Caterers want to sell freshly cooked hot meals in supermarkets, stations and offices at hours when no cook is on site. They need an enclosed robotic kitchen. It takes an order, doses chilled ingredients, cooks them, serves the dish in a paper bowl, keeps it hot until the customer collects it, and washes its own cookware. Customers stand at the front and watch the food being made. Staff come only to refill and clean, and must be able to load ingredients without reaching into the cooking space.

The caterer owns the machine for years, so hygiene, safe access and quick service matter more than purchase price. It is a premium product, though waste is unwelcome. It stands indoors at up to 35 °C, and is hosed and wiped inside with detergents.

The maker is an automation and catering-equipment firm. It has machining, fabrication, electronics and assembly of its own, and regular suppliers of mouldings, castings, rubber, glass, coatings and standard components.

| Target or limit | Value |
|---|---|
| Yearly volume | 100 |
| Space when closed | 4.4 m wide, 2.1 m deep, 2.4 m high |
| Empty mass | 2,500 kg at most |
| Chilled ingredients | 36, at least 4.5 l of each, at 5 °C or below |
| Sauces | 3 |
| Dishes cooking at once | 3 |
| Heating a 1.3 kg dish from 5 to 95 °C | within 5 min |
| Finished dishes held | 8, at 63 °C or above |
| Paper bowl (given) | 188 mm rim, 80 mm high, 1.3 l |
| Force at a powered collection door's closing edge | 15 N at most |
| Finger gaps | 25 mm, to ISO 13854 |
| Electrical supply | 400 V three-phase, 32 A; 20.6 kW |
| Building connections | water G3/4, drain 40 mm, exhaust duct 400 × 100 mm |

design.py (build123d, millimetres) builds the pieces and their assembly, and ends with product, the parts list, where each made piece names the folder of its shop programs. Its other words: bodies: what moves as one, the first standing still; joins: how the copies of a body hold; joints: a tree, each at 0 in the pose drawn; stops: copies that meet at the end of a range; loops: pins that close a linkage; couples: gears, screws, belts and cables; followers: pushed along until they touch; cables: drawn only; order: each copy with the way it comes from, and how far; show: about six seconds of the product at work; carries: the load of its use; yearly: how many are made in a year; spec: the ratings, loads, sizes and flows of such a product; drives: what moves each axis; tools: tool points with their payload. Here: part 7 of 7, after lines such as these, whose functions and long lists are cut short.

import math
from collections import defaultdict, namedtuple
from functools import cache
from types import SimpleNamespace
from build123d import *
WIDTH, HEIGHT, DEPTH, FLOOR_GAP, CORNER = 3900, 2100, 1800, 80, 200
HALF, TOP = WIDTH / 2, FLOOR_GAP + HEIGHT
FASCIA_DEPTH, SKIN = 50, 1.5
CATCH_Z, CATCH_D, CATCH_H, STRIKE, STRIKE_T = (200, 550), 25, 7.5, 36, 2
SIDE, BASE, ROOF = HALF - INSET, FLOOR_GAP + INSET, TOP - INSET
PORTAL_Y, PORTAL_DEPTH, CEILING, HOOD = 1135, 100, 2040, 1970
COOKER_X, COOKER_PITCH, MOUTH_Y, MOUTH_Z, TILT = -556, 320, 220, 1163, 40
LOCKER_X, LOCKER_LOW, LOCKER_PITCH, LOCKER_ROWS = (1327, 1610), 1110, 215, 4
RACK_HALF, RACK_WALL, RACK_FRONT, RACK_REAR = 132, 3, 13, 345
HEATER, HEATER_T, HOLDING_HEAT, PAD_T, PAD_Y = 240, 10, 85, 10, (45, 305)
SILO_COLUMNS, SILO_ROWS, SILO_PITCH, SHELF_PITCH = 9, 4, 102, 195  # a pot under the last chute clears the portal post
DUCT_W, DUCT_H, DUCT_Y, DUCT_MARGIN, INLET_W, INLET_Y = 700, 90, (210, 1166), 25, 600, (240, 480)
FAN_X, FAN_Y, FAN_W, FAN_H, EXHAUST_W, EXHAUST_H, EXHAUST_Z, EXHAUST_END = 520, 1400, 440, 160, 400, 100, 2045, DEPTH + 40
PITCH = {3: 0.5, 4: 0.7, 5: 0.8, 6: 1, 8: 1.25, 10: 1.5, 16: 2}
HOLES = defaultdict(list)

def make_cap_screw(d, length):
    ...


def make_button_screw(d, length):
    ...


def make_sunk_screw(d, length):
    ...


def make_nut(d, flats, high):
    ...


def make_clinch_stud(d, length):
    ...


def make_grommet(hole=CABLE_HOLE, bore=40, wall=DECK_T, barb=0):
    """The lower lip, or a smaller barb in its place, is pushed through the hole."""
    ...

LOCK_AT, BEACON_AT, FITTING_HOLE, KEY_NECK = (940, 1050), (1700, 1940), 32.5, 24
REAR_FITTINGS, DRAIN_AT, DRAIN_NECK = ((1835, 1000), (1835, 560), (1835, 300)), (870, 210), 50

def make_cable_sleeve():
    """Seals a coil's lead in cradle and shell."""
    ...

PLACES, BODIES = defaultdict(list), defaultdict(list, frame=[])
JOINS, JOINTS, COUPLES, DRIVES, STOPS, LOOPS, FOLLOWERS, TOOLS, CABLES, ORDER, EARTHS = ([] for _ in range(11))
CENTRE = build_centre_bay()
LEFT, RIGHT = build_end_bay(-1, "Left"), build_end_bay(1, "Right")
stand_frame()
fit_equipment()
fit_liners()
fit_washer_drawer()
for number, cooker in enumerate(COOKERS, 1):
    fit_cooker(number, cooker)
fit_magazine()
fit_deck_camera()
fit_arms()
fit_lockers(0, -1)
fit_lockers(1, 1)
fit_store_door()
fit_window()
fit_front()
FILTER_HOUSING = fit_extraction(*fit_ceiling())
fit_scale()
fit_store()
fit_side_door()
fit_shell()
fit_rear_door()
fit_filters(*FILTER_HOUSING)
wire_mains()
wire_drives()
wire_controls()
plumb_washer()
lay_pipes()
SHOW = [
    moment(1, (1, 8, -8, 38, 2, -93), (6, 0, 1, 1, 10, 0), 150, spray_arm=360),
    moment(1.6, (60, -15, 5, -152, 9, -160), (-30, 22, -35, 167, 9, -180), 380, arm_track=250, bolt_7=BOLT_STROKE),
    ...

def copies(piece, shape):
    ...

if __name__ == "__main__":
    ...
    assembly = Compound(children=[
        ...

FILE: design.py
        *copies("Clinch stud M5x16", make_clinch_stud(5, 16)),  # Clinch stud M5x16
        *copies("Lock nut M5", make_nut(5, 8, 6.2)),  # Lock nut M5
        *copies("Lead grommet", make_grommet(8, 5.5, RACK_WALL)),  # Lead grommet
        *copies("Cable sleeve", make_cable_sleeve()),  # Cable sleeve
        *copies("Button screw M4x16", make_button_screw(4, 16)),  # Button screw M4x16
        *copies("Button screw M5x10", make_button_screw(5, 10)),  # Button screw M5x10
        *copies("Button screw M5x16", make_button_screw(5, 16)),  # Button screw M5x16
        *copies("Button screw M6x10", make_button_screw(6, 10)),  # Button screw M6x10
        *copies("Button screw M6x20", make_button_screw(6, 20)),  # Button screw M6x20
        *copies("Cap screw M3x12", make_cap_screw(3, 12)),  # Cap screw M3x12
        *copies("Cap screw M3x6", make_cap_screw(3, 6)),  # Cap screw M3x6
        *copies("Cap screw M3x8", make_cap_screw(3, 8)),  # Cap screw M3x8
        *copies("Cap screw M4x16", make_cap_screw(4, 16)),  # Cap screw M4x16
        *copies("Cap screw M5x16", make_cap_screw(5, 16)),  # Cap screw M5x16
        *copies("Cap screw M5x40", make_cap_screw(5, 40)),  # Cap screw M5x40
        *copies("Cap screw M6x16", make_cap_screw(6, 16)),  # Cap screw M6x16
        *copies("Cap screw M8x25", make_cap_screw(8, 25)),  # Cap screw M8x25
        *copies("Cap screw M6x65", make_cap_screw(6, 65)),  # Cap screw M6x65
        *copies("Panel screw M5x12", make_button_screw(5, 12)),  # Panel screw M5x12
        *copies("Sunk screw M3x12", make_sunk_screw(3, 12)),  # Sunk screw M3x12
        *copies("Sunk screw M4x10", make_sunk_screw(4, 10)),  # Sunk screw M4x10
        *copies("Sunk screw M4x16", make_sunk_screw(4, 16)),  # Sunk screw M4x16
    ])


STAINLESS, FERRITIC, DC01, MILD, ALU, CAST = "stainless steel 304", "stainless steel 430", "steel DC01", "mild steel S235", "aluminium 6061-T6", "aluminium A356"
STEEL, BRUSHED, ANODISED = "stainless steel", "brushed stainless steel", "aluminium"
CLINCH_STEEL = "hardened stainless steel 420"  # harder than the 304 sheet that it is pressed into
BLACK, DARK, PALE, GREY, BLUE = "#0c0c0d paint", "#1e1e20 paint", "#d9d7d3 paint", "#969695 paint", "#a5cbe8 plastic"
BLACK_GLASS, FOAM, GRAPHITE = "#060607 plastic", "#e0d49c plastic", "#3c3c3e paint"


def thread(d, pitch, start, end, male=True):
    return {"male": male, "d": d, "pitch": pitch, "from": [0, 0, start], "to": [0, 0, end]}


def with_threads(piece, words):
    threads = words.pop("threads", []) + [
        {"male": False, "d": h.tap, "pitch": h.pitch, "from": h.at, "to": Vector(h.at) + Vector(h.along) * h.tap_depth} for h in HOLES[piece] if h.tap]
    return piece, {word: value for word, value in {**words, "threads": threads}.items() if value}


def made(piece, material, finish, **words):
    return with_threads(piece, {"folder": piece.lower().replace(" ", "_"), "material": material, "finish": finish, **words})


def bought(piece, name, finish=None, grams=None, **words):
    return with_threads(piece, {"bought": name, "finish": finish, "grams": grams, **words})


product = {
    "name": "Autonomous robotic kitchen with two six-axis arms",
    "yearly": 100,
    "pieces": dict([
        made("Centre post", STAINLESS, STEEL),
        made("Bay post", STAINLESS, STEEL),
        made("Portal post", STAINLESS, STEEL),
        made("Long rail", STAINLESS, STEEL),
        made("Rear post", STAINLESS, STEEL),

        made("Rear rail", STAINLESS, STEEL),
        made("Cross rail", STAINLESS, STEEL),
        made("Depth rail", STAINLESS, STEEL),
        made("Side rail", STAINLESS, STEEL),
        made("Long beam", STAINLESS, STEEL),
        made("Cross beam", STAINLESS, STEEL),
        made("Short beam", STAINLESS, STEEL),
        made("Store bearer", STAINLESS, STEEL),
        made("Store leg", STAINLESS, STEEL),
        made("Hoop", STAINLESS, STEEL),
        made("Foot socket", STAINLESS, STEEL, threads=[thread(16, 2, -5, 22, False)]),
        bought("Foot", "hygienic levelling foot M16 x 100, base 80", STEEL, 520, threads=[thread(16, 2, 36, BASE + 30)]),
        made("Centre floor", STAINLESS, STEEL),
        made("End floor", STAINLESS, STEEL),
        made("Left deck", STAINLESS, STEEL),
        made("Right deck", STAINLESS, STEEL),
        made("Front deck", STAINLESS, STEEL),
        made("Rear deck", STAINLESS, STEEL),
        made("Side deck", STAINLESS, STEEL),
        made("Drain spigot", STAINLESS, STEEL),
        made("Cable collar", STAINLESS, STEEL),
        bought("Collar cap", "oil-proof membrane cable cap for a 54 mm tube", "black rubber", 15, material="rubber NBR"),
        bought("Washer skirt", "food-grade cove seal 9 x 25, joined to a frame of 870 x 798 x 283", "black rubber", 900, material="rubber EPDM"),
        made("Screen bracket", STAINLESS, STEEL),
        made("Duct", STAINLESS, STEEL),
        made("Duct end", STAINLESS, STEEL),
        made("Duct floor", STAINLESS, STEEL),
        made("Filter wall", STAINLESS, STEEL),
        made("Filter box", STAINLESS, STEEL),
        made("Filter lid", STAINLESS, STEEL),
        made("Filter guide", STAINLESS, STEEL),
        made("Filter rim", STAINLESS, STEEL),
        made("Silo comb", STAINLESS, STEEL),
        made("Camera post", STAINLESS, STEEL),
        made("Chute", STAINLESS, STEEL),
        made("Chute front", STAINLESS, STEEL),
        made("Chute curtain", "silicone", "#2d5fa8 rubber"),
        made("Chute guide", STAINLESS, STEEL),
        made("Rinse header", STAINLESS, STEEL),
        made("Header hanger", STAINLESS, STEEL),
        bought("Header inlet", "stainless push-in fitting M10 x 1 for 8 mm tube, with its seal", STEEL, 16, threads=[thread(10, 1, 0, -5)]),
        made("Rack cheek", STAINLESS, STEEL),
        made("Store spacer", STAINLESS, STEEL),
        made("Silo shelf", STAINLESS, STEEL),
        made("Cooker foot", STAINLESS, STEEL),
        made("Foot gasket", "silicone", "#2d5fa8 rubber"),
        made("Cooker cradle", STAINLESS, STEEL),
        made("Door clamp", STAINLESS, STEEL),
        made("Door frame", STAINLESS, STEEL),
        made("Pedestal foot", STAINLESS, STEEL),
        made("Washer front", STAINLESS, STEEL),
        made("Wash rack", STAINLESS, STEEL),
        made("Wash rack arm", STAINLESS, STEEL),
        made("Washer rib", STAINLESS, STEEL),
        made("Magazine stand", STAINLESS, STEEL),
        made("Cable tray", STAINLESS, STEEL),
        made("Front tray", STAINLESS, STEEL),
        made("Fork neck", STAINLESS, STEEL),
        made("Fork band", STAINLESS, STEEL),
        made("Upper fascia", STAINLESS, BRUSHED),
        made("Lower fascia", STAINLESS, BRUSHED),
        made("Upper rim", STAINLESS, BRUSHED),
        made("Lower rim", STAINLESS, BRUSHED),
        made("Lower panel", STAINLESS, BRUSHED),
        made("Upper panel", STAINLESS, BRUSHED),
        made("Top fascia", STAINLESS, BRUSHED),
        made("Locker wall", STAINLESS, BLACK),
        made("Locker end", STAINLESS, BLACK),
        made("Locker floor", STAINLESS, BLACK),
        made("Shutter", STAINLESS, BLACK),
        bought("Weld bush 48", "stainless flanged weld bush M6, 12 x 48.5", STEEL, 40, threads=[thread(6, 1, FASCIA_DEPTH - SKIN, FASCIA_DEPTH - SKIN - 16, False)]),
        bought("Weld bush 39", "stainless flanged weld bush M6, 12 x 39", STEEL, 31, threads=[thread(6, 1, 39, 23, False)]),
        made("Window carrier", STAINLESS, BLACK),
        made("Glass ledge", STAINLESS, BLACK),
        made("Screen carrier", STAINLESS, BLACK),
        made("Locker carrier", STAINLESS, BLACK),
        made("Window tape", "foam", "black rubber"),
        made("Locker tape", "foam", "black rubber"),
        bought("Window glass", "toughened glass pane 6 mm, clear", "clear", 29700, material="glass"),
        bought("Screen glass", "toughened black glass pane 8 mm, one cut-out", BLACK_GLASS, 7500, material="glass"),
        made("Locker glass", "acrylic", BLACK_GLASS),  # its webs are too narrow for toughened glass
        bought("Glass strip", "toughened black glass strip 6 mm", BLACK_GLASS, 1400, material="glass"),
        made("Glass clip", STAINLESS, STEEL),
        bought("Door pane", "toughened tinted glass pane 250 x 150 x 6", "#1b2029 plastic", 560, material="glass"),
        bought("Touchscreen", "open-frame touch terminal 32 inch with microphone and card reader, 24 V 60 W", "#b9babc plastic", 9500),
        made("Right side panel", DC01, DARK),
        made("Left rear panel", DC01, DARK),
        made("Right rear panel", DC01, DARK),
        made("Side door", DC01, DARK),
        made("Door rib", DC01, DARK),
        made("Door stile", MILD, DARK),
        made("Side rib", STAINLESS, STEEL),
        made("Hinge doubler", MILD, DARK),
        made("Latch doubler", MILD, DARK),
        made("Lock doubler", MILD, DARK),
        made("Pull doubler", MILD, DARK),
        bought("Latch case", "flush quarter-turn compression latch with detent, grip 50, draw 6, 400 N", "black paint", 130),
        bought("Latch cam", "flush quarter-turn compression latch with detent, grip 50, draw 6, 400 N", "blackened steel", 70),
        made("Stay track", DC01, DARK),
        made("Door stay", STAINLESS, STEEL),
        made("Stay bush", "stainless steel 303", STEEL),
        made("Sash rail", STAINLESS, BLACK),
        made("Sash stile", STAINLESS, BLACK),
        made("Strut lug", STAINLESS, BLACK),
        bought("Window hinge base", "concealed gooseneck hinge, cast stainless, 60 kg", STEEL, 300),
        bought("Window hinge neck", "concealed gooseneck hinge, cast stainless, 60 kg", STEEL, 370),
        bought("Strut cylinder", "gas spring 10/22, 450 N, stroke 300, damped, locking when extended, with ball studs M8", "black paint", 330),
        bought("Strut rod", "gas spring 10/22, 450 N, stroke 300, damped, locking when extended, with ball studs M8", "blackened steel", 250),
        bought("Strut stud", "gas spring 10/22, 450 N, stroke 300, damped, locking when extended, with ball studs M8", STEEL, 13, threads=[thread(8, 1.25, 0, -9)]),
        bought("Guard lock", "electro-permanent guard lock 24 V, 500 N, with coded safety sensor", "black plastic", 420),
        bought("Lock plate", "coded armature plate for a guard lock", "nickel", 100),
        bought("Ejector case", "spring ejector for flaps, stroke 30, 60 N", "black plastic", 160),
        bought("Ejector pin", "spring ejector for flaps, stroke 30, 60 N", STEEL, 50),
        made("Lock block", STAINLESS, STEEL),
        made("Panel peg", STAINLESS, STEEL),
        made("Strike plate", FERRITIC, STEEL),
        bought("Catch magnet", "pot magnet 25 with stud M6, 60 N", "nickel", 28, threads=[thread(6, 1, -CATCH_H, -CATCH_H - 10)]),
        bought("Catch stud", "panel catch stud M6", STEEL, 6, threads=[thread(6, 1, 0, -10)]),
        bought("Catch socket", "snap-in acetal clip socket for a panel catch stud, pull-off 60 N", "black plastic", 1.3, material="acetal (POM)"),
        bought("Door hinge base", "door torque hinge 3 Nm with opening stop, 50 kg a pair", STEEL, 190),
        bought("Door hinge leaf", "door torque hinge 3 Nm with opening stop, 50 kg a pair", STEEL, 75),
        bought("Door pull", "flush finger pull M32", "black plastic", 8, threads=[thread(32, 1.5, 0, -14)]),
        bought("Spill pan", "deep-drawn stainless pan GN 1/3, 40 deep", STEEL, 550),
        made("Lower side", DC01, DARK),
        made("Roof corner", DC01, DARK),
        made("Roof panel", DC01, DARK),
        made("Roof rib", MILD, DARK),
        made("Rear panel", DC01, DARK),
        made("Exhaust panel", DC01, DARK),
        made("Rear door", DC01, DARK),
        made("Service cover", DC01, DARK),
        made("Switch cabinet", DC01, PALE),
        made("Cabinet floor", DC01, PALE),
        made("Cabinet roof", DC01, PALE),
        made("Cabinet rim", DC01, PALE),
        made("Cabinet seal", "foam", "black rubber"),
        made("Cabinet cover", DC01, PALE),
        bought("Emergency stop", "emergency stop button, two NC contacts, 24 V", "red plastic", 90, threads=[thread(32, 1.5, 0, -14)]),
        bought("Stop box", "emergency stop button in a flat box, IP67, two NC contacts, 24 V", "red plastic", 140),
        bought("Main switch", "enclosed lockable main switch 400 V 40 A, 4 poles, with cable gland M32", "grey plastic", 600, threads=[thread(32, 1.5, 0, -14)]),
        bought("Network socket", "panel socket RJ45, IP67", "black plastic", 35, threads=[thread(32, 1.5, 0, -14)]),
        bought("Water inlet", "bulkhead water inlet G3/4 with check valve", STEEL, 170, threads=[thread(26.441, 1.814, 8, 26), thread(32, 1.5, 0, -14)]),
        bought("Drain outlet", "bulkhead drain spigot 40", "grey plastic", 40, threads=[thread(DRAIN_NECK, 1.5, 0, -14)]),
        bought("Beacon", "amber LED signal lamp 24 V 2 W", "#a8641c plastic", 40, threads=[thread(32, 1.5, 0, -14)]),
        bought("Key switch", "service key switch 24 V", "chrome", 35, threads=[thread(16, 1.5, 0, -KEY_NECK)]),
        bought("Fire nozzle", "wet chemical nozzle with glass bulb, bulkhead", STEEL, 65, threads=[thread(16, 1.5, 0, -14)]),
        bought("Camera", "sealed dome camera, PoE 48 V 5 W", "white plastic", 350, threads=[thread(32, 1.5, 0, -14)]),
        bought("Panel nut M32", "lock nut M32 x 1.5", STEEL, 20, threads=[thread(32, 1.5, 0, 6, False)]),
        bought("Panel nut M50", "lock nut M50 x 1.5", STEEL, 55, threads=[thread(DRAIN_NECK, 1.5, 0, 6, False)]),
        bought("Panel nut M16", "lock nut M16 x 1.5", STEEL, 8, threads=[thread(16, 1.5, 0, 5, False)]),
        made("Cell liner", FERRITIC, PALE),
        made("Ceiling", STAINLESS, PALE),
        made("Ceiling beam", STAINLESS, PALE),
        made("Ceiling joist", STAINLESS, PALE),
        made("Store door pan", STAINLESS, PALE),
        made("Hood", STAINLESS, STEEL),
        made("Stiffener", STAINLESS, STEEL),
        made("Portal rib", STAINLESS, STEEL),
        made("Side liner", STAINLESS, BLACK),
        made("Rear liner", STAINLESS, BLACK),
        made("Store door plate", STAINLESS, "#4a4644 paint"),
        bought("Light panel", "sealed LED panel 24 V 15 W", "#e4dcff plastic", 650),
        bought("Light strip", "sealed LED light bar 24 V 30 W", "white plastic", 800),
        bought("Grease baffle", "stainless baffle grease filter 600 x 125 in a 45 degree frame with gutter", STEEL, 3600),
        made("Baffle gasket", "silicone", "#2d5fa8 rubber"),
        bought("Fine filter", "pleated fine filter cassette F9", "white plastic", 850),
        bought("Carbon filter", "activated carbon filter cassette", "dark grey plastic", 3500),
        bought("Extractor fan", "flat centrifugal EC box fan 230 V 230 W, 600 m3/h at 450 Pa, with speed input and flow switch", STEEL, 11000),
        bought("Exhaust duct", "stainless flat duct 400 x 100, 220 long", STEEL, 1750),
        bought("Fan duct", "stainless flat duct 400 x 100, 390 long", STEEL, 3100),
        made("Filter hatch", STAINLESS, STEEL),
        made("Filter seal", "foam", "black rubber"),
        made("Filter cover", DC01, DARK),
        bought("Store door foam", "PIR insulation board, cut to size for the door", FOAM, 550, material="foam"),
        bought("Store door gasket", "silicone refrigerator gasket frame 740 x 540 with magnet strip", "#2d5fa8 rubber", 250, material="silicone"),
        bought("Hatch gasket", "silicone cold-room bulb gasket 20 x 14, frame 1460 x 850", "#2d5fa8 rubber", 600, material="silicone"),
        bought("Washer gasket", "EPDM dishwasher gasket frame 566 x 199", "#2d5fa8 rubber", 100, material="rubber EPDM"),
        bought("Wall sleeve", "membrane sleeve 50 for a cold-room wall", "black rubber", 38, material="rubber EPDM"),
        bought("Runner outer", "over-extension telescopic slide 500, stroke 660, 120 kg a pair, with hold-in detent", STEEL, 900),
        bought("Runner middle", "over-extension telescopic slide 500, stroke 660, 120 kg a pair, with hold-in detent", STEEL, 1400),
        bought("Runner inner", "over-extension telescopic slide 500, stroke 660, 120 kg a pair, with hold-in detent", STEEL, 900),
        bought("Store door handle", "cold-room door handle with pull loop", "chrome", 900),
        bought("Hinge base", "door torque hinge 3 Nm with opening stop, 50 kg a pair", STEEL, 210),
        made("Store floor skin", STAINLESS, STEEL),
        bought("Store floor core", "PIR insulation board 80 kg/m3 for the floor, cut edges sealed with food-grade resin", FOAM, 4000, material="foam"),
        made("Store roof skin", STAINLESS, STEEL),
        bought("Store roof core", "PIR insulation board 35 kg/m3 for the roof, cut edges sealed with food-grade resin", FOAM, 1950, material="foam"),
        made("Store end skin", STAINLESS, STEEL),
        bought("Store end core", "PIR insulation board 35 kg/m3 for the end, cut edges sealed with food-grade resin", FOAM, 1050, material="foam"),
        made("Store wall skin", STAINLESS, STEEL),
        bought("Store wall core", "PIR insulation board 35 kg/m3 for the wall, cut edges sealed with food-grade resin", FOAM, 1600, material="foam"),
        made("Store hatch skin", STAINLESS, STEEL),
        bought("Store hatch core", "PIR insulation board 35 kg/m3 for the hatch, cut edges sealed with food-grade resin", FOAM, 2100, material="foam"),
        made("Store lintel skin", STAINLESS, STEEL),
        bought("Store lintel core", "PIR insulation board 35 kg/m3 for the lintel, cut edges sealed with food-grade resin", FOAM, 150, material="foam"),
        made("Outlet boot", "silicone", "#2d5fa8 rubber"),
        made("Outlet gate", "acetal (POM)", "white plastic"),
        bought("Gate drive", "guided electric cylinder 24 V 12 W, stroke 85, 30 N, IP65, with end sensors and CAN driver", "aluminium", 520),
        bought("Gate yoke", "guided electric cylinder 24 V 12 W, stroke 85, 30 N, IP65, with end sensors and CAN driver", STEEL, 250),
        made("Gate plate", STAINLESS, STEEL),
        made("Silo", "PP", "white plastic"),
        made("Silo lid", "PP", "light grey plastic"),
        made("Auger", "acetal (POM)", "#2d5fa8 plastic"),
        made("Auger shaft", STAINLESS, STEEL),
        made("Auger hub", STAINLESS, STEEL),
        bought("Auger clip", "DIN6799 12"),
        bought("Hub seal", "V-ring VA 14, food grade", "black rubber", 0.7, material="rubber FKM"),
        bought("Feeder motor", "brushless gear motor 24 V 25 W, planetary 50:1, with sprung drive blade, encoder and CAN driver", "black paint", 330),
        bought("Feeder shaft", "brushless gear motor 24 V 25 W, planetary 50:1, with sprung drive blade, encoder and CAN driver", STEEL, 16),
        bought("Feeder dog", "brushless gear motor 24 V 25 W, planetary 50:1, with sprung drive blade, encoder and CAN driver", STEEL, 5),
        bought("Evaporator", "unit cooler 600 W with two fans 230 V 30 W and thermostat", "aluminium", 7500),
        bought("Dosing pump", "three-channel peristaltic dosing pump 24 V 30 W with CAN driver", "light grey plastic", 1300),
        bought("Sauce nozzle", "dosing nozzle with three duckbill valves", "white plastic", 45),
        bought("Canister", "food-grade canister 5 l with a keyed suction cap, empty", "white plastic", 250),
        made("Cooker column", STAINLESS, STEEL),
        made("Cooker shell", STAINLESS, STEEL),
        bought("Induction coil", "potted induction wok coil 3.5 kW with ceramic liner, ferrites, thermostat and thermal fuse", "black paint", 1900),
        bought("Pot sensor", "infrared temperature sensor M8 x 1, 0 to 400 C, PEEK body, 24 V", "black plastic", 8, threads=[thread(8, 1, 0, -24)]),
        made("Spindle housing", ALU, ANODISED),
        made("Spindle", "stainless steel 303", STEEL),
        bought("Lip seal", "shaft seal FKM 20 x 35 x 6", "black rubber", 6, material="rubber FKM"),
        bought("Cooker motor", "brushless gear motor 24 V 60 W, planetary 50:1, with index encoder and CAN driver", "black paint", 850),
        bought("Cooker motor shaft", "brushless gear motor 24 V 60 W, planetary 50:1, with index encoder and CAN driver", STEEL, 15),
        bought("Set screw M4x5", "ISO4026 M4x5"),
        bought("Roller stud", "stud track roller 40 x 10, M6, silicone tyre", STEEL, 14, threads=[thread(6, 1, 13, 21)]),
        bought("Roller", "stud track roller 40 x 10, M6, silicone tyre", "#a8452c rubber", 20, material="silicone"),
        bought("Locker heater", "silicone heater mat 24 V 100 W on sponge insulation, with thermostat and thermal fuse", "black rubber", 260),
        bought("Heater switch", "CAN output module 24 V, four channels of 5 A, IP67", "black plastic", 110),
        bought("Locker pad", "self-adhesive EPDM sponge insulation 10 mm, to 125 C, cut to size", "black rubber", 280, material="rubber EPDM"),
        bought("Finger guard", "soft finger guard lip profile 32 high, 50 Shore A, cut to length", "black rubber", 25, material="rubber EPDM"),
        bought("Slip clutch", "slip clutch insert 9.5 x 10, hub with a 6 mm D bore in a greased tolerance ring, 1.5 Nm", STEEL, 3),
        made("Door shaft", STAINLESS, STEEL),
        made("Pivot plug", "acetal (POM)", "black plastic"),
        bought("Door motor", "self-locking gear motor 24 V 5 W, 1 Nm, with encoder and CAN driver", "black paint", 110),
        bought("Door motor shaft", "self-locking gear motor 24 V 5 W, 1 Nm, with encoder and CAN driver", STEEL, 7),
        bought("Flap lock", "safety solenoid bolt 24 V 4 W, sprung shut, with two-channel bolt and flap sensing on a safety bus", "zinc steel", 75),
        bought("Flap bolt", "safety solenoid bolt 24 V 4 W, sprung shut, with two-channel bolt and flap sensing on a safety bus", STEEL, 6),
        made("Door lug", STAINLESS, STEEL),
        bought("Slide rail", "sealed ball screw linear slide with stainless cover, IP65, stroke 500, lead 10, with 48 V 400 W servo, brake, driver, buffers and end switches", "aluminium", 15500),
        bought("Slide table", "sealed ball screw linear slide with stainless cover, IP65, stroke 500, lead 10, with 48 V 400 W servo, brake, driver, buffers and end switches", STEEL, 4800),
        bought("Slide screw", "sealed ball screw linear slide with stainless cover, IP65, stroke 500, lead 10, with 48 V 400 W servo, brake, driver, buffers and end switches", STEEL, 1300),
        made("Left pedestal column", STAINLESS, STEEL),
        made("Right pedestal column", STAINLESS, STEEL),
        bought("Arm connector", "keyed bulkhead connector M16 x 1.5 with plug, IP67, 48 V 25 A and bus", "nickel", 60, threads=[thread(16, 1.5, 0, -12)]),
        bought("Load cell", "single-point load cell 10 kg, 130 x 30 x 22, with spacer pads", "aluminium", 230),
        made("Scale tray", STAINLESS, STEEL),
        made("Pedestal top", STAINLESS, STEEL),
        made("Washer base", STAINLESS, STEEL),
        made("Washer side", STAINLESS, GRAPHITE),
        made("Washer face", STAINLESS, GRAPHITE),
        made("Washer hood", STAINLESS, GRAPHITE),
        made("Wash tank", STAINLESS, STEEL),
        made("Tank end", STAINLESS, STEEL),
        made("Standpipe", STAINLESS, STEEL),
        made("Rinse pipe", STAINLESS, STEEL),
        made("Strainer", STAINLESS, STEEL),
        made("Spray spindle", STAINLESS, STEEL),
        made("Spray arm", STAINLESS, STEEL),
        made("Spray end", STAINLESS, STEEL),
        made("Spray bush", "acetal (POM)", "white plastic"),
        bought("Wash pump", "dishwasher wash pump 230 V 400 W, 70 l/min at 1 bar, with a flow heater of 1500 W, level switch, thermostat and thermal cut-out", "black plastic", 6500),
        bought("Drain pump", "dishwasher drain pump 230 V 40 W, with non-return flap and a normally closed, direct-acting solenoid drain valve for 0 to 2 bar", "black plastic", 1150),
        bought("Rinse boiler", "insulated dishwasher rinse boiler 6 l, 400 V 4500 W, with thermostat and thermal cut-out", STEEL, 5500),
        bought("Inlet valve", "double solenoid water inlet valve 230 V 12 W, with backflow preventer", "grey plastic", 350),
        bought("Washer control", "relay and sensor module 400 V 16 A with CAN and a 24 V output, in an IP65 box", "grey plastic", 1800),
        made("Magazine rod", STAINLESS, STEEL),
        bought("Denester", "bowl denester 24 V 10 W", "light grey plastic", 1600),
        bought("Bowl", "paper bowl 1300 ml", "#c9a384 paint", 25, material="card", prop=True),
        bought("Bowl stack", "sleeve of 60 paper bowls", "#c9a384 paint", 1500, material="card", prop=True),
        bought("Induction generator", "induction generator 400 V 3.5 kW, fan-cooled, with CAN control, pot detection and temperature limiter", "zinc steel", 7000),
        bought("Arm control box", "robot control box 230 V with 48 V 25 A supply and safety board", "grey paint", 12000),
        bought("Grease trap", "grease trap 20 l", STEEL, 7000),
        bought("GPU computer", "embedded GPU computer 24 V 100 W with PoE ports", "black paint", 4500),
        bought("Condensing unit", "condensing unit R290, 230 V 450 W, with cowl and condensate pan", "black paint", 28000),
        bought("Extinguisher", "wet chemical fire suppression cylinder 9 l, heat-triggered, with pressure switch, on its bracket", "red paint", 18000),
        bought("DIN rail", "top-hat rail EN 60715 35 x 7.5", "zinc steel", 190),
        bought("Residual current breaker", "residual current breaker type B 40 A 30 mA, rail clip", "light grey plastic", 450),
        bought("Breaker bank", "bank of circuit breakers 400 V, 6 to 16 A, rail clip", "light grey plastic", 1250),
        bought("Contactor", "safety contactor 400 V 40 A, coil 24 V, rail clip", "light grey plastic", 550),
        bought("Power supply", "power supply 400 V to 24 V 40 A, rail clip", "light grey plastic", 1900),
        bought("PLC", "PLC 24 V with CAN, Ethernet, 32 inputs and outputs and a 24-bit strain gauge input, rail clip", "light grey plastic", 700),
        bought("Safety relay", "configurable two-channel safety relay 24 V with safety bus and delayed outputs, rail clip", "light grey plastic", 350),
        bought("Terminal strip", "terminal strip 41 A with earth terminals, rail clip", "light grey plastic", 300),
        bought("Load breakers", "four three-pole circuit breakers 400 V on a busbar, 3 x 10 A and 16 A, rail clip", "light grey plastic", 1500),
        bought("Motor contactor", "safety contactor 24 V DC 40 A, coil 24 V, rail clip", "light grey plastic", 550),
        bought("Branch protector", "electronic circuit breaker 24 V 40 A, eight channels of 1 to 10 A, rail clip", "light grey plastic", 300),
        made("Large housing", CAST, GREY),
        made("Large cap", "PC-ABS", BLUE),
        made("Large output flange", ALU, ANODISED),
        made("Large sleeve", STAINLESS, STEEL),
        made("Large rotor shaft", "alloy steel 42CrMo4", "steel"),
        made("Large cap gasket", "foam", "black rubber"),
        made("Large end plate", ALU, ANODISED),
        made("Large brake star", STAINLESS, STEEL),
        made("Large brake hub", "steel C45", "steel"),
        made("Large brake collar", "steel C45", "steel"),
        bought("Large brake spring", "preload disc spring 37 x 26.4 x 0.5, 1.45 high, 200 N", "blackened steel", 2, material="spring steel", flexible=True),
        made("Large star guard", "acetal (POM)", "white plastic"),
        bought("Large sleeve bush", "oiled sintered bronze bush 16 x 20 x 6", "bronze", 4.5),
        made("Large driver board", "FR4", "green plastic"),
        bought("Large reducer case", "hollow strain wave reducer size 25, 101:1, with crossed roller bearing", "steel", 760),
        bought("Large flexspline", "hollow strain wave reducer size 25, 101:1, with crossed roller bearing", "steel", 330),
        bought("Large wave generator", "hollow strain wave reducer size 25, 101:1, with crossed roller bearing", "steel", 130),
        bought("Large stator", "frameless brushless motor 85 x 24, 48 V, 3000 rpm, 2.3 Nm at 16 A", "copper", 480),
        bought("Large rotor", "frameless brushless motor 85 x 24, 48 V, 3000 rpm, 2.3 Nm at 16 A", "blackened steel", 190),
        bought("Large motor encoder", "magnetic code ring 41, incremental, 47 pole pairs of 2.56", "black plastic", 22),
        bought("Large output encoder", "magnetic code ring 29, absolute, nonius of 32 and 31 pole pairs", "black plastic", 9),
        bought("Large seal ring", "joint wiper ring for a shaft of 104", "black rubber", 12, material="rubber NBR"),
        made("Small housing", CAST, GREY),
        made("Small cap", "PC-ABS", BLUE),
        made("Small output flange", ALU, ANODISED),
        made("Small sleeve", STAINLESS, STEEL),
        made("Small rotor shaft", "alloy steel 42CrMo4", "steel"),
        made("Small cap gasket", "foam", "black rubber"),
        made("Small end plate", ALU, ANODISED),
        made("Small brake star", STAINLESS, STEEL),
        made("Small brake hub", "steel C45", "steel"),
        made("Small brake collar", "steel C45", "steel"),
        bought("Small brake spring", "preload disc spring 23 x 16.4 x 0.3, 0.85 high, 64 N", "blackened steel", 0.5, material="spring steel", flexible=True),
        made("Small star guard", "acetal (POM)", "white plastic"),
        bought("Small sleeve bush", "oiled sintered bronze bush 10 x 12 x 6", "bronze", 1.4),
        made("Small driver board", "FR4", "green plastic"),
        bought("Small reducer case", "hollow strain wave reducer size 14, 101:1, with crossed roller bearing", "steel", 250),
        bought("Small flexspline", "hollow strain wave reducer size 14, 101:1, with crossed roller bearing", "steel", 90),
        bought("Small wave generator", "hollow strain wave reducer size 14, 101:1, with crossed roller bearing", "steel", 35),
        bought("Small stator", "frameless brushless motor 50 x 16, 48 V, 3000 rpm, 0.5 Nm at 3.5 A", "copper", 130),
        bought("Small rotor", "frameless brushless motor 50 x 16, 48 V, 3000 rpm, 0.5 Nm at 3.5 A", "blackened steel", 45),
        bought("Small motor encoder", "magnetic code ring 36, incremental, 41 pole pairs of 2.56", "black plastic", 15),
        bought("Small output encoder", "magnetic code ring 29 for a shaft of 10, absolute, nonius of 32 and 31 pole pairs", "black plastic", 11),
        bought("Small seal ring", "joint wiper ring for a shaft of 66", "black rubber", 5, material="rubber NBR"),
        bought("Brake solenoid", "pull solenoid 16 x 10 with sprung locking pin, 48 V, 30 W for 0.1 s, 1 W holding", "zinc steel", 13, threads=[thread(4, 0.7, 0, -4)]),
        bought("Brake pin", "pull solenoid 16 x 10 with sprung locking pin, 48 V, 30 W for 0.1 s, 1 W holding", "steel", 1.6),
        made("Wrist neck", ALU, ANODISED),
        made("Tool flange", ALU, ANODISED),
        made("Arm base", ALU, ANODISED),
        made("Upper collar", ALU, ANODISED),
        made("Forearm collar", ALU, ANODISED),
        made("Upper tube", ALU, ANODISED),
        made("Forearm tube", ALU, ANODISED),
        made("Forearm elbow", CAST, GREY),
        bought("Forearm ring", "flat rubber ring for a tube of 72", "black rubber", 6, material="rubber NBR"),
        bought("Tool socket", "M8 x 1 socket, 4 pins, 60 V 4 A, with keyed plug", "nickel", 8, threads=[thread(8, 1, 0, -8)]),
        made("Gripper body", STAINLESS, STEEL),
        made("Gripper pin", "stainless steel 303", STEEL),
        bought("Gripper magnet", "potted electro-permanent holding magnet 48 V 12 W, 900 N, with seating sensor", "nickel", 560),
        made("Pot", FERRITIC, STEEL, inside="#2b2b2d paint"),
        made("Pot ridge", FERRITIC, "#2b2b2d paint"),
        made("Pot lug", FERRITIC, STEEL),
        made("Pot hub", FERRITIC, STEEL),
        made("Pot foot", STAINLESS, STEEL),
        made("Coupling plate", FERRITIC, STEEL),
        bought("Bearing 6805 inner", "BEARING 6805"),
        bought("Bearing 6805 outer", "BEARING 6805"),
        bought("Bearing 6802 inner", "BEARING 6802"),
        bought("Bearing 6802 outer", "BEARING 6802"),
        bought("Bearing 6003 inner", "BEARING 6003"),
        bought("Bearing 6003 outer", "BEARING 6003"),
        bought("Spacer M3x12", "hexagon spacer M3 x 12, male-female", "zinc steel", 2.5, threads=[thread(3, 0.5, 0, -10), thread(3, 0.5, 12, 4, False)]),
        bought("Spacer M3x10", "hexagon spacer M3 x 10, male-female", "zinc steel", 2, threads=[thread(3, 0.5, 0, -6), thread(3, 0.5, 10, 2, False)]),
        bought("Spacer M3x15", "hexagon spacer M3 x 15, male-female", "zinc steel", 3, threads=[thread(3, 0.5, 0, -6), thread(3, 0.5, 15, 7, False)]),
        bought("Dowel 6x12", "ISO2338 6x12"),
        bought("Dowel 8x20", "ISO2338 8x20"),
        bought("Dowel 4x8", "ISO2338 4x8"),
        bought("Nut M16", "ISO4035 M16"),
        bought("Grommet", "membrane grommet for a 50 mm hole", "black rubber", 9, material="rubber EPDM"),
        bought("Shim", "laminated stainless shim washer 6.6 x 20, 6 thick, peeled to fit", STEEL, 6.5),
        bought("Rivet nut M4", "stainless rivet nut M4, flush head", STEEL, 1, threads=[thread(4, PITCH[4], -3, -8, False)]),
        bought("Rivet nut M5", "stainless rivet nut M5, flush head", STEEL, 1.3, threads=[thread(5, PITCH[5], -3.5, -9, False)]),
        bought("Rivet nut M6", "stainless rivet nut M6, flush head", STEEL, 3, threads=[thread(6, PITCH[6], -4.5, -11, False)]),
        bought("Rivet nut M8", "stainless rivet nut M8, flush head", STEEL, 5, threads=[thread(8, PITCH[8], -5.5, -14, False)]),
        bought("Clinch nut M5", "CLINCH M5", STEEL, material=CLINCH_STEEL),
        bought("Clinch nut M6", "CLINCH M6", STEEL, material=CLINCH_STEEL),
        bought("Standoff M5x6", "STANDOFF M5x6", STEEL, material=CLINCH_STEEL),
        bought("Clinch stud M5x16", "STUD M5x16", STEEL, material=CLINCH_STEEL),
        bought("Lock nut M5", "ISO7040 M5", STEEL),
        bought("Lead grommet", "grommet for an 8 mm hole", "black rubber", 0.5, material="rubber EPDM"),
        bought("Cable sleeve", "sealing bend relief grommet for a 10 mm cable in a 14 mm hole", "black rubber", 3.5, material="silicone"),
        bought("Button screw M4x16", "ISO7380 M4x16", STEEL),
        bought("Button screw M5x10", "ISO7380 M5x10", STEEL),
        bought("Button screw M5x16", "ISO7380 M5x16", STEEL),
        bought("Button screw M6x10", "ISO7380 M6x10", STEEL),
        bought("Button screw M6x20", "ISO7380 M6x20", STEEL),
        bought("Cap screw M3x12", "ISO4762 M3x12", STEEL),
        bought("Cap screw M3x6", "ISO4762 M3x6", STEEL),
        bought("Cap screw M3x8", "ISO4762 M3x8", STEEL),
        bought("Cap screw M4x16", "ISO4762 M4x16", STEEL),
        bought("Cap screw M5x16", "ISO4762 M5x16", STEEL),
        bought("Cap screw M5x40", "ISO4762 M5x40", STEEL),
        bought("Cap screw M6x16", "ISO4762 M6x16", STEEL),
        bought("Cap screw M8x25", "ISO4762 M8x25", STEEL),
        bought("Cap screw M6x65", "ISO4762 M6x65", STEEL),
        bought("Panel screw M5x12", "ISO7380 M5x12", "blackened steel"),
        bought("Sunk screw M3x12", "ISO10642 M3x12", STEEL),
        bought("Sunk screw M4x10", "ISO10642 M4x10", STEEL),
        bought("Sunk screw M4x16", "ISO10642 M4x16", STEEL),
    ]),
    "bodies": dict(BODIES),
    "joins": JOINS,
    "joints": JOINTS,
    "stops": STOPS,
    "loops": LOOPS,
    "followers": FOLLOWERS,
    "couples": COUPLES,
    "drives": DRIVES,
    "tools": TOOLS,
    # Supply: 400 V 3~ 32 A through the main switch and the residual current breaker; each mains cable carries its unit's earth.
    # 400 V, 25 A through the two contactors to the load breakers (terminal strip 3): three induction generators of 5 A on 10 A each,
    #   each with its coil and its pot sensor, on which it holds the set heat and cuts out at 240 C; the washer, 10 A on 16 A, whose control
    #   switches the boiler, the flow heater, the wash, drain and dosing pumps, the drain valve and both ways of the inlet valve, each by its own lead.
    #   The PLC starts, sets and reads all four over its second CAN line, and allows heat only while the fan's flow switch is made.
    # Breaker bank, a way each: the two power supplies; at 230 V (terminal strip 2) two arm control boxes of 6 A, the condensing unit
    #   with the cooler's fans, 3 A, and the extractor fan, 1 A, whose speed the PLC sets.
    # 48 V 25 A from each control box: through the arm's connector from board to board, with the bus; and one slide servo, 9 A.
    #   Each joint's board drives its motor (0.15 N m an ampere: 20 A peak large, 5 A small) and its brake solenoid, and reads both code rings.
    #   The last board's tool plug switches the gripper's release coil, 0.25 A, and reads its two-wire seating sensor, through the tool socket.
    # 24 V 40 A for motors, from power supply 1 through the two motor contactors and branch protector 1 to terminal strip 1, where the
    #   PLC's first CAN line joins each chain; each motor has its own driver and encoder. Feeders and sauce pump, 4 A with four running, on 6 A;
    #   cookers, 8 A on 10 A; two locker chains, on 2 A each; denester, on 1 A; the nine gates, on 2 A. The chains' power cores are 1 mm2.
    #   The left rack's four heaters take 17 A from two channels of 10 A, by four cores of 1.5 mm2, through its heater switch: 33 A in all.
    # 24 V 40 A for controls, from power supply 2 through branch protector 2: the PLC with load cells, beacon and key switch, on 2 A; the safety
    #   relay with all locks, on 4 A; lights, on 4 A; the computer, 7 A on 10 A, which feeds the screen and the three cameras, and talks to the
    #   PLC and the control boxes; the right rack's heaters, as the left one's: 34 A in all.
    # The safety relay reads four stop buttons, five guard locks, the extinguisher's pressure switch and the sixteen locker bolts. If one opens,
    #   or both bolts of a locker are out, it drops all four contactors; the control boxes brake arms and slides by their motors, and lose
    #   their 48 V 0.5 s later. The key switch frees the guard locks once all stands still.
    "cables": CABLES,
    "carries": [{"on": [f"Silo shelf-{row}"], "newtons": 560} for row in range(1, SILO_ROWS + 1)]  # nine full silos
    + [{"on": ["Wash rack-1"], "newtons": 90}],  # three pots, and the arm's push as it sets one down
    "order": ORDER,
    "show": SHOW,
    "spec": {
        "size": [WIDTH, DEPTH, TOP],
        "grams": 2000000,
        "mates": [["Water inlet-1", "G3/4"]],  # takes the building's supply hose
        "volts": 400,
        "watts": 20600,
        # At the thermostats' setting 47 W pass the base of a bowl at 63 C; open to the locker's 55 C air, it loses 42 W.
        "hot": {f"Locker heater-{k + 1}": HOLDING_HEAT for k in range(2 * LOCKER_ROWS)},
        "flows": [{"of": "air", "in": [COOKER_X, INLET_Y[0] + 60, CEILING + 10], "out": [FAN_X, EXHAUST_END - 10, EXHAUST_Z]}],
    },
}
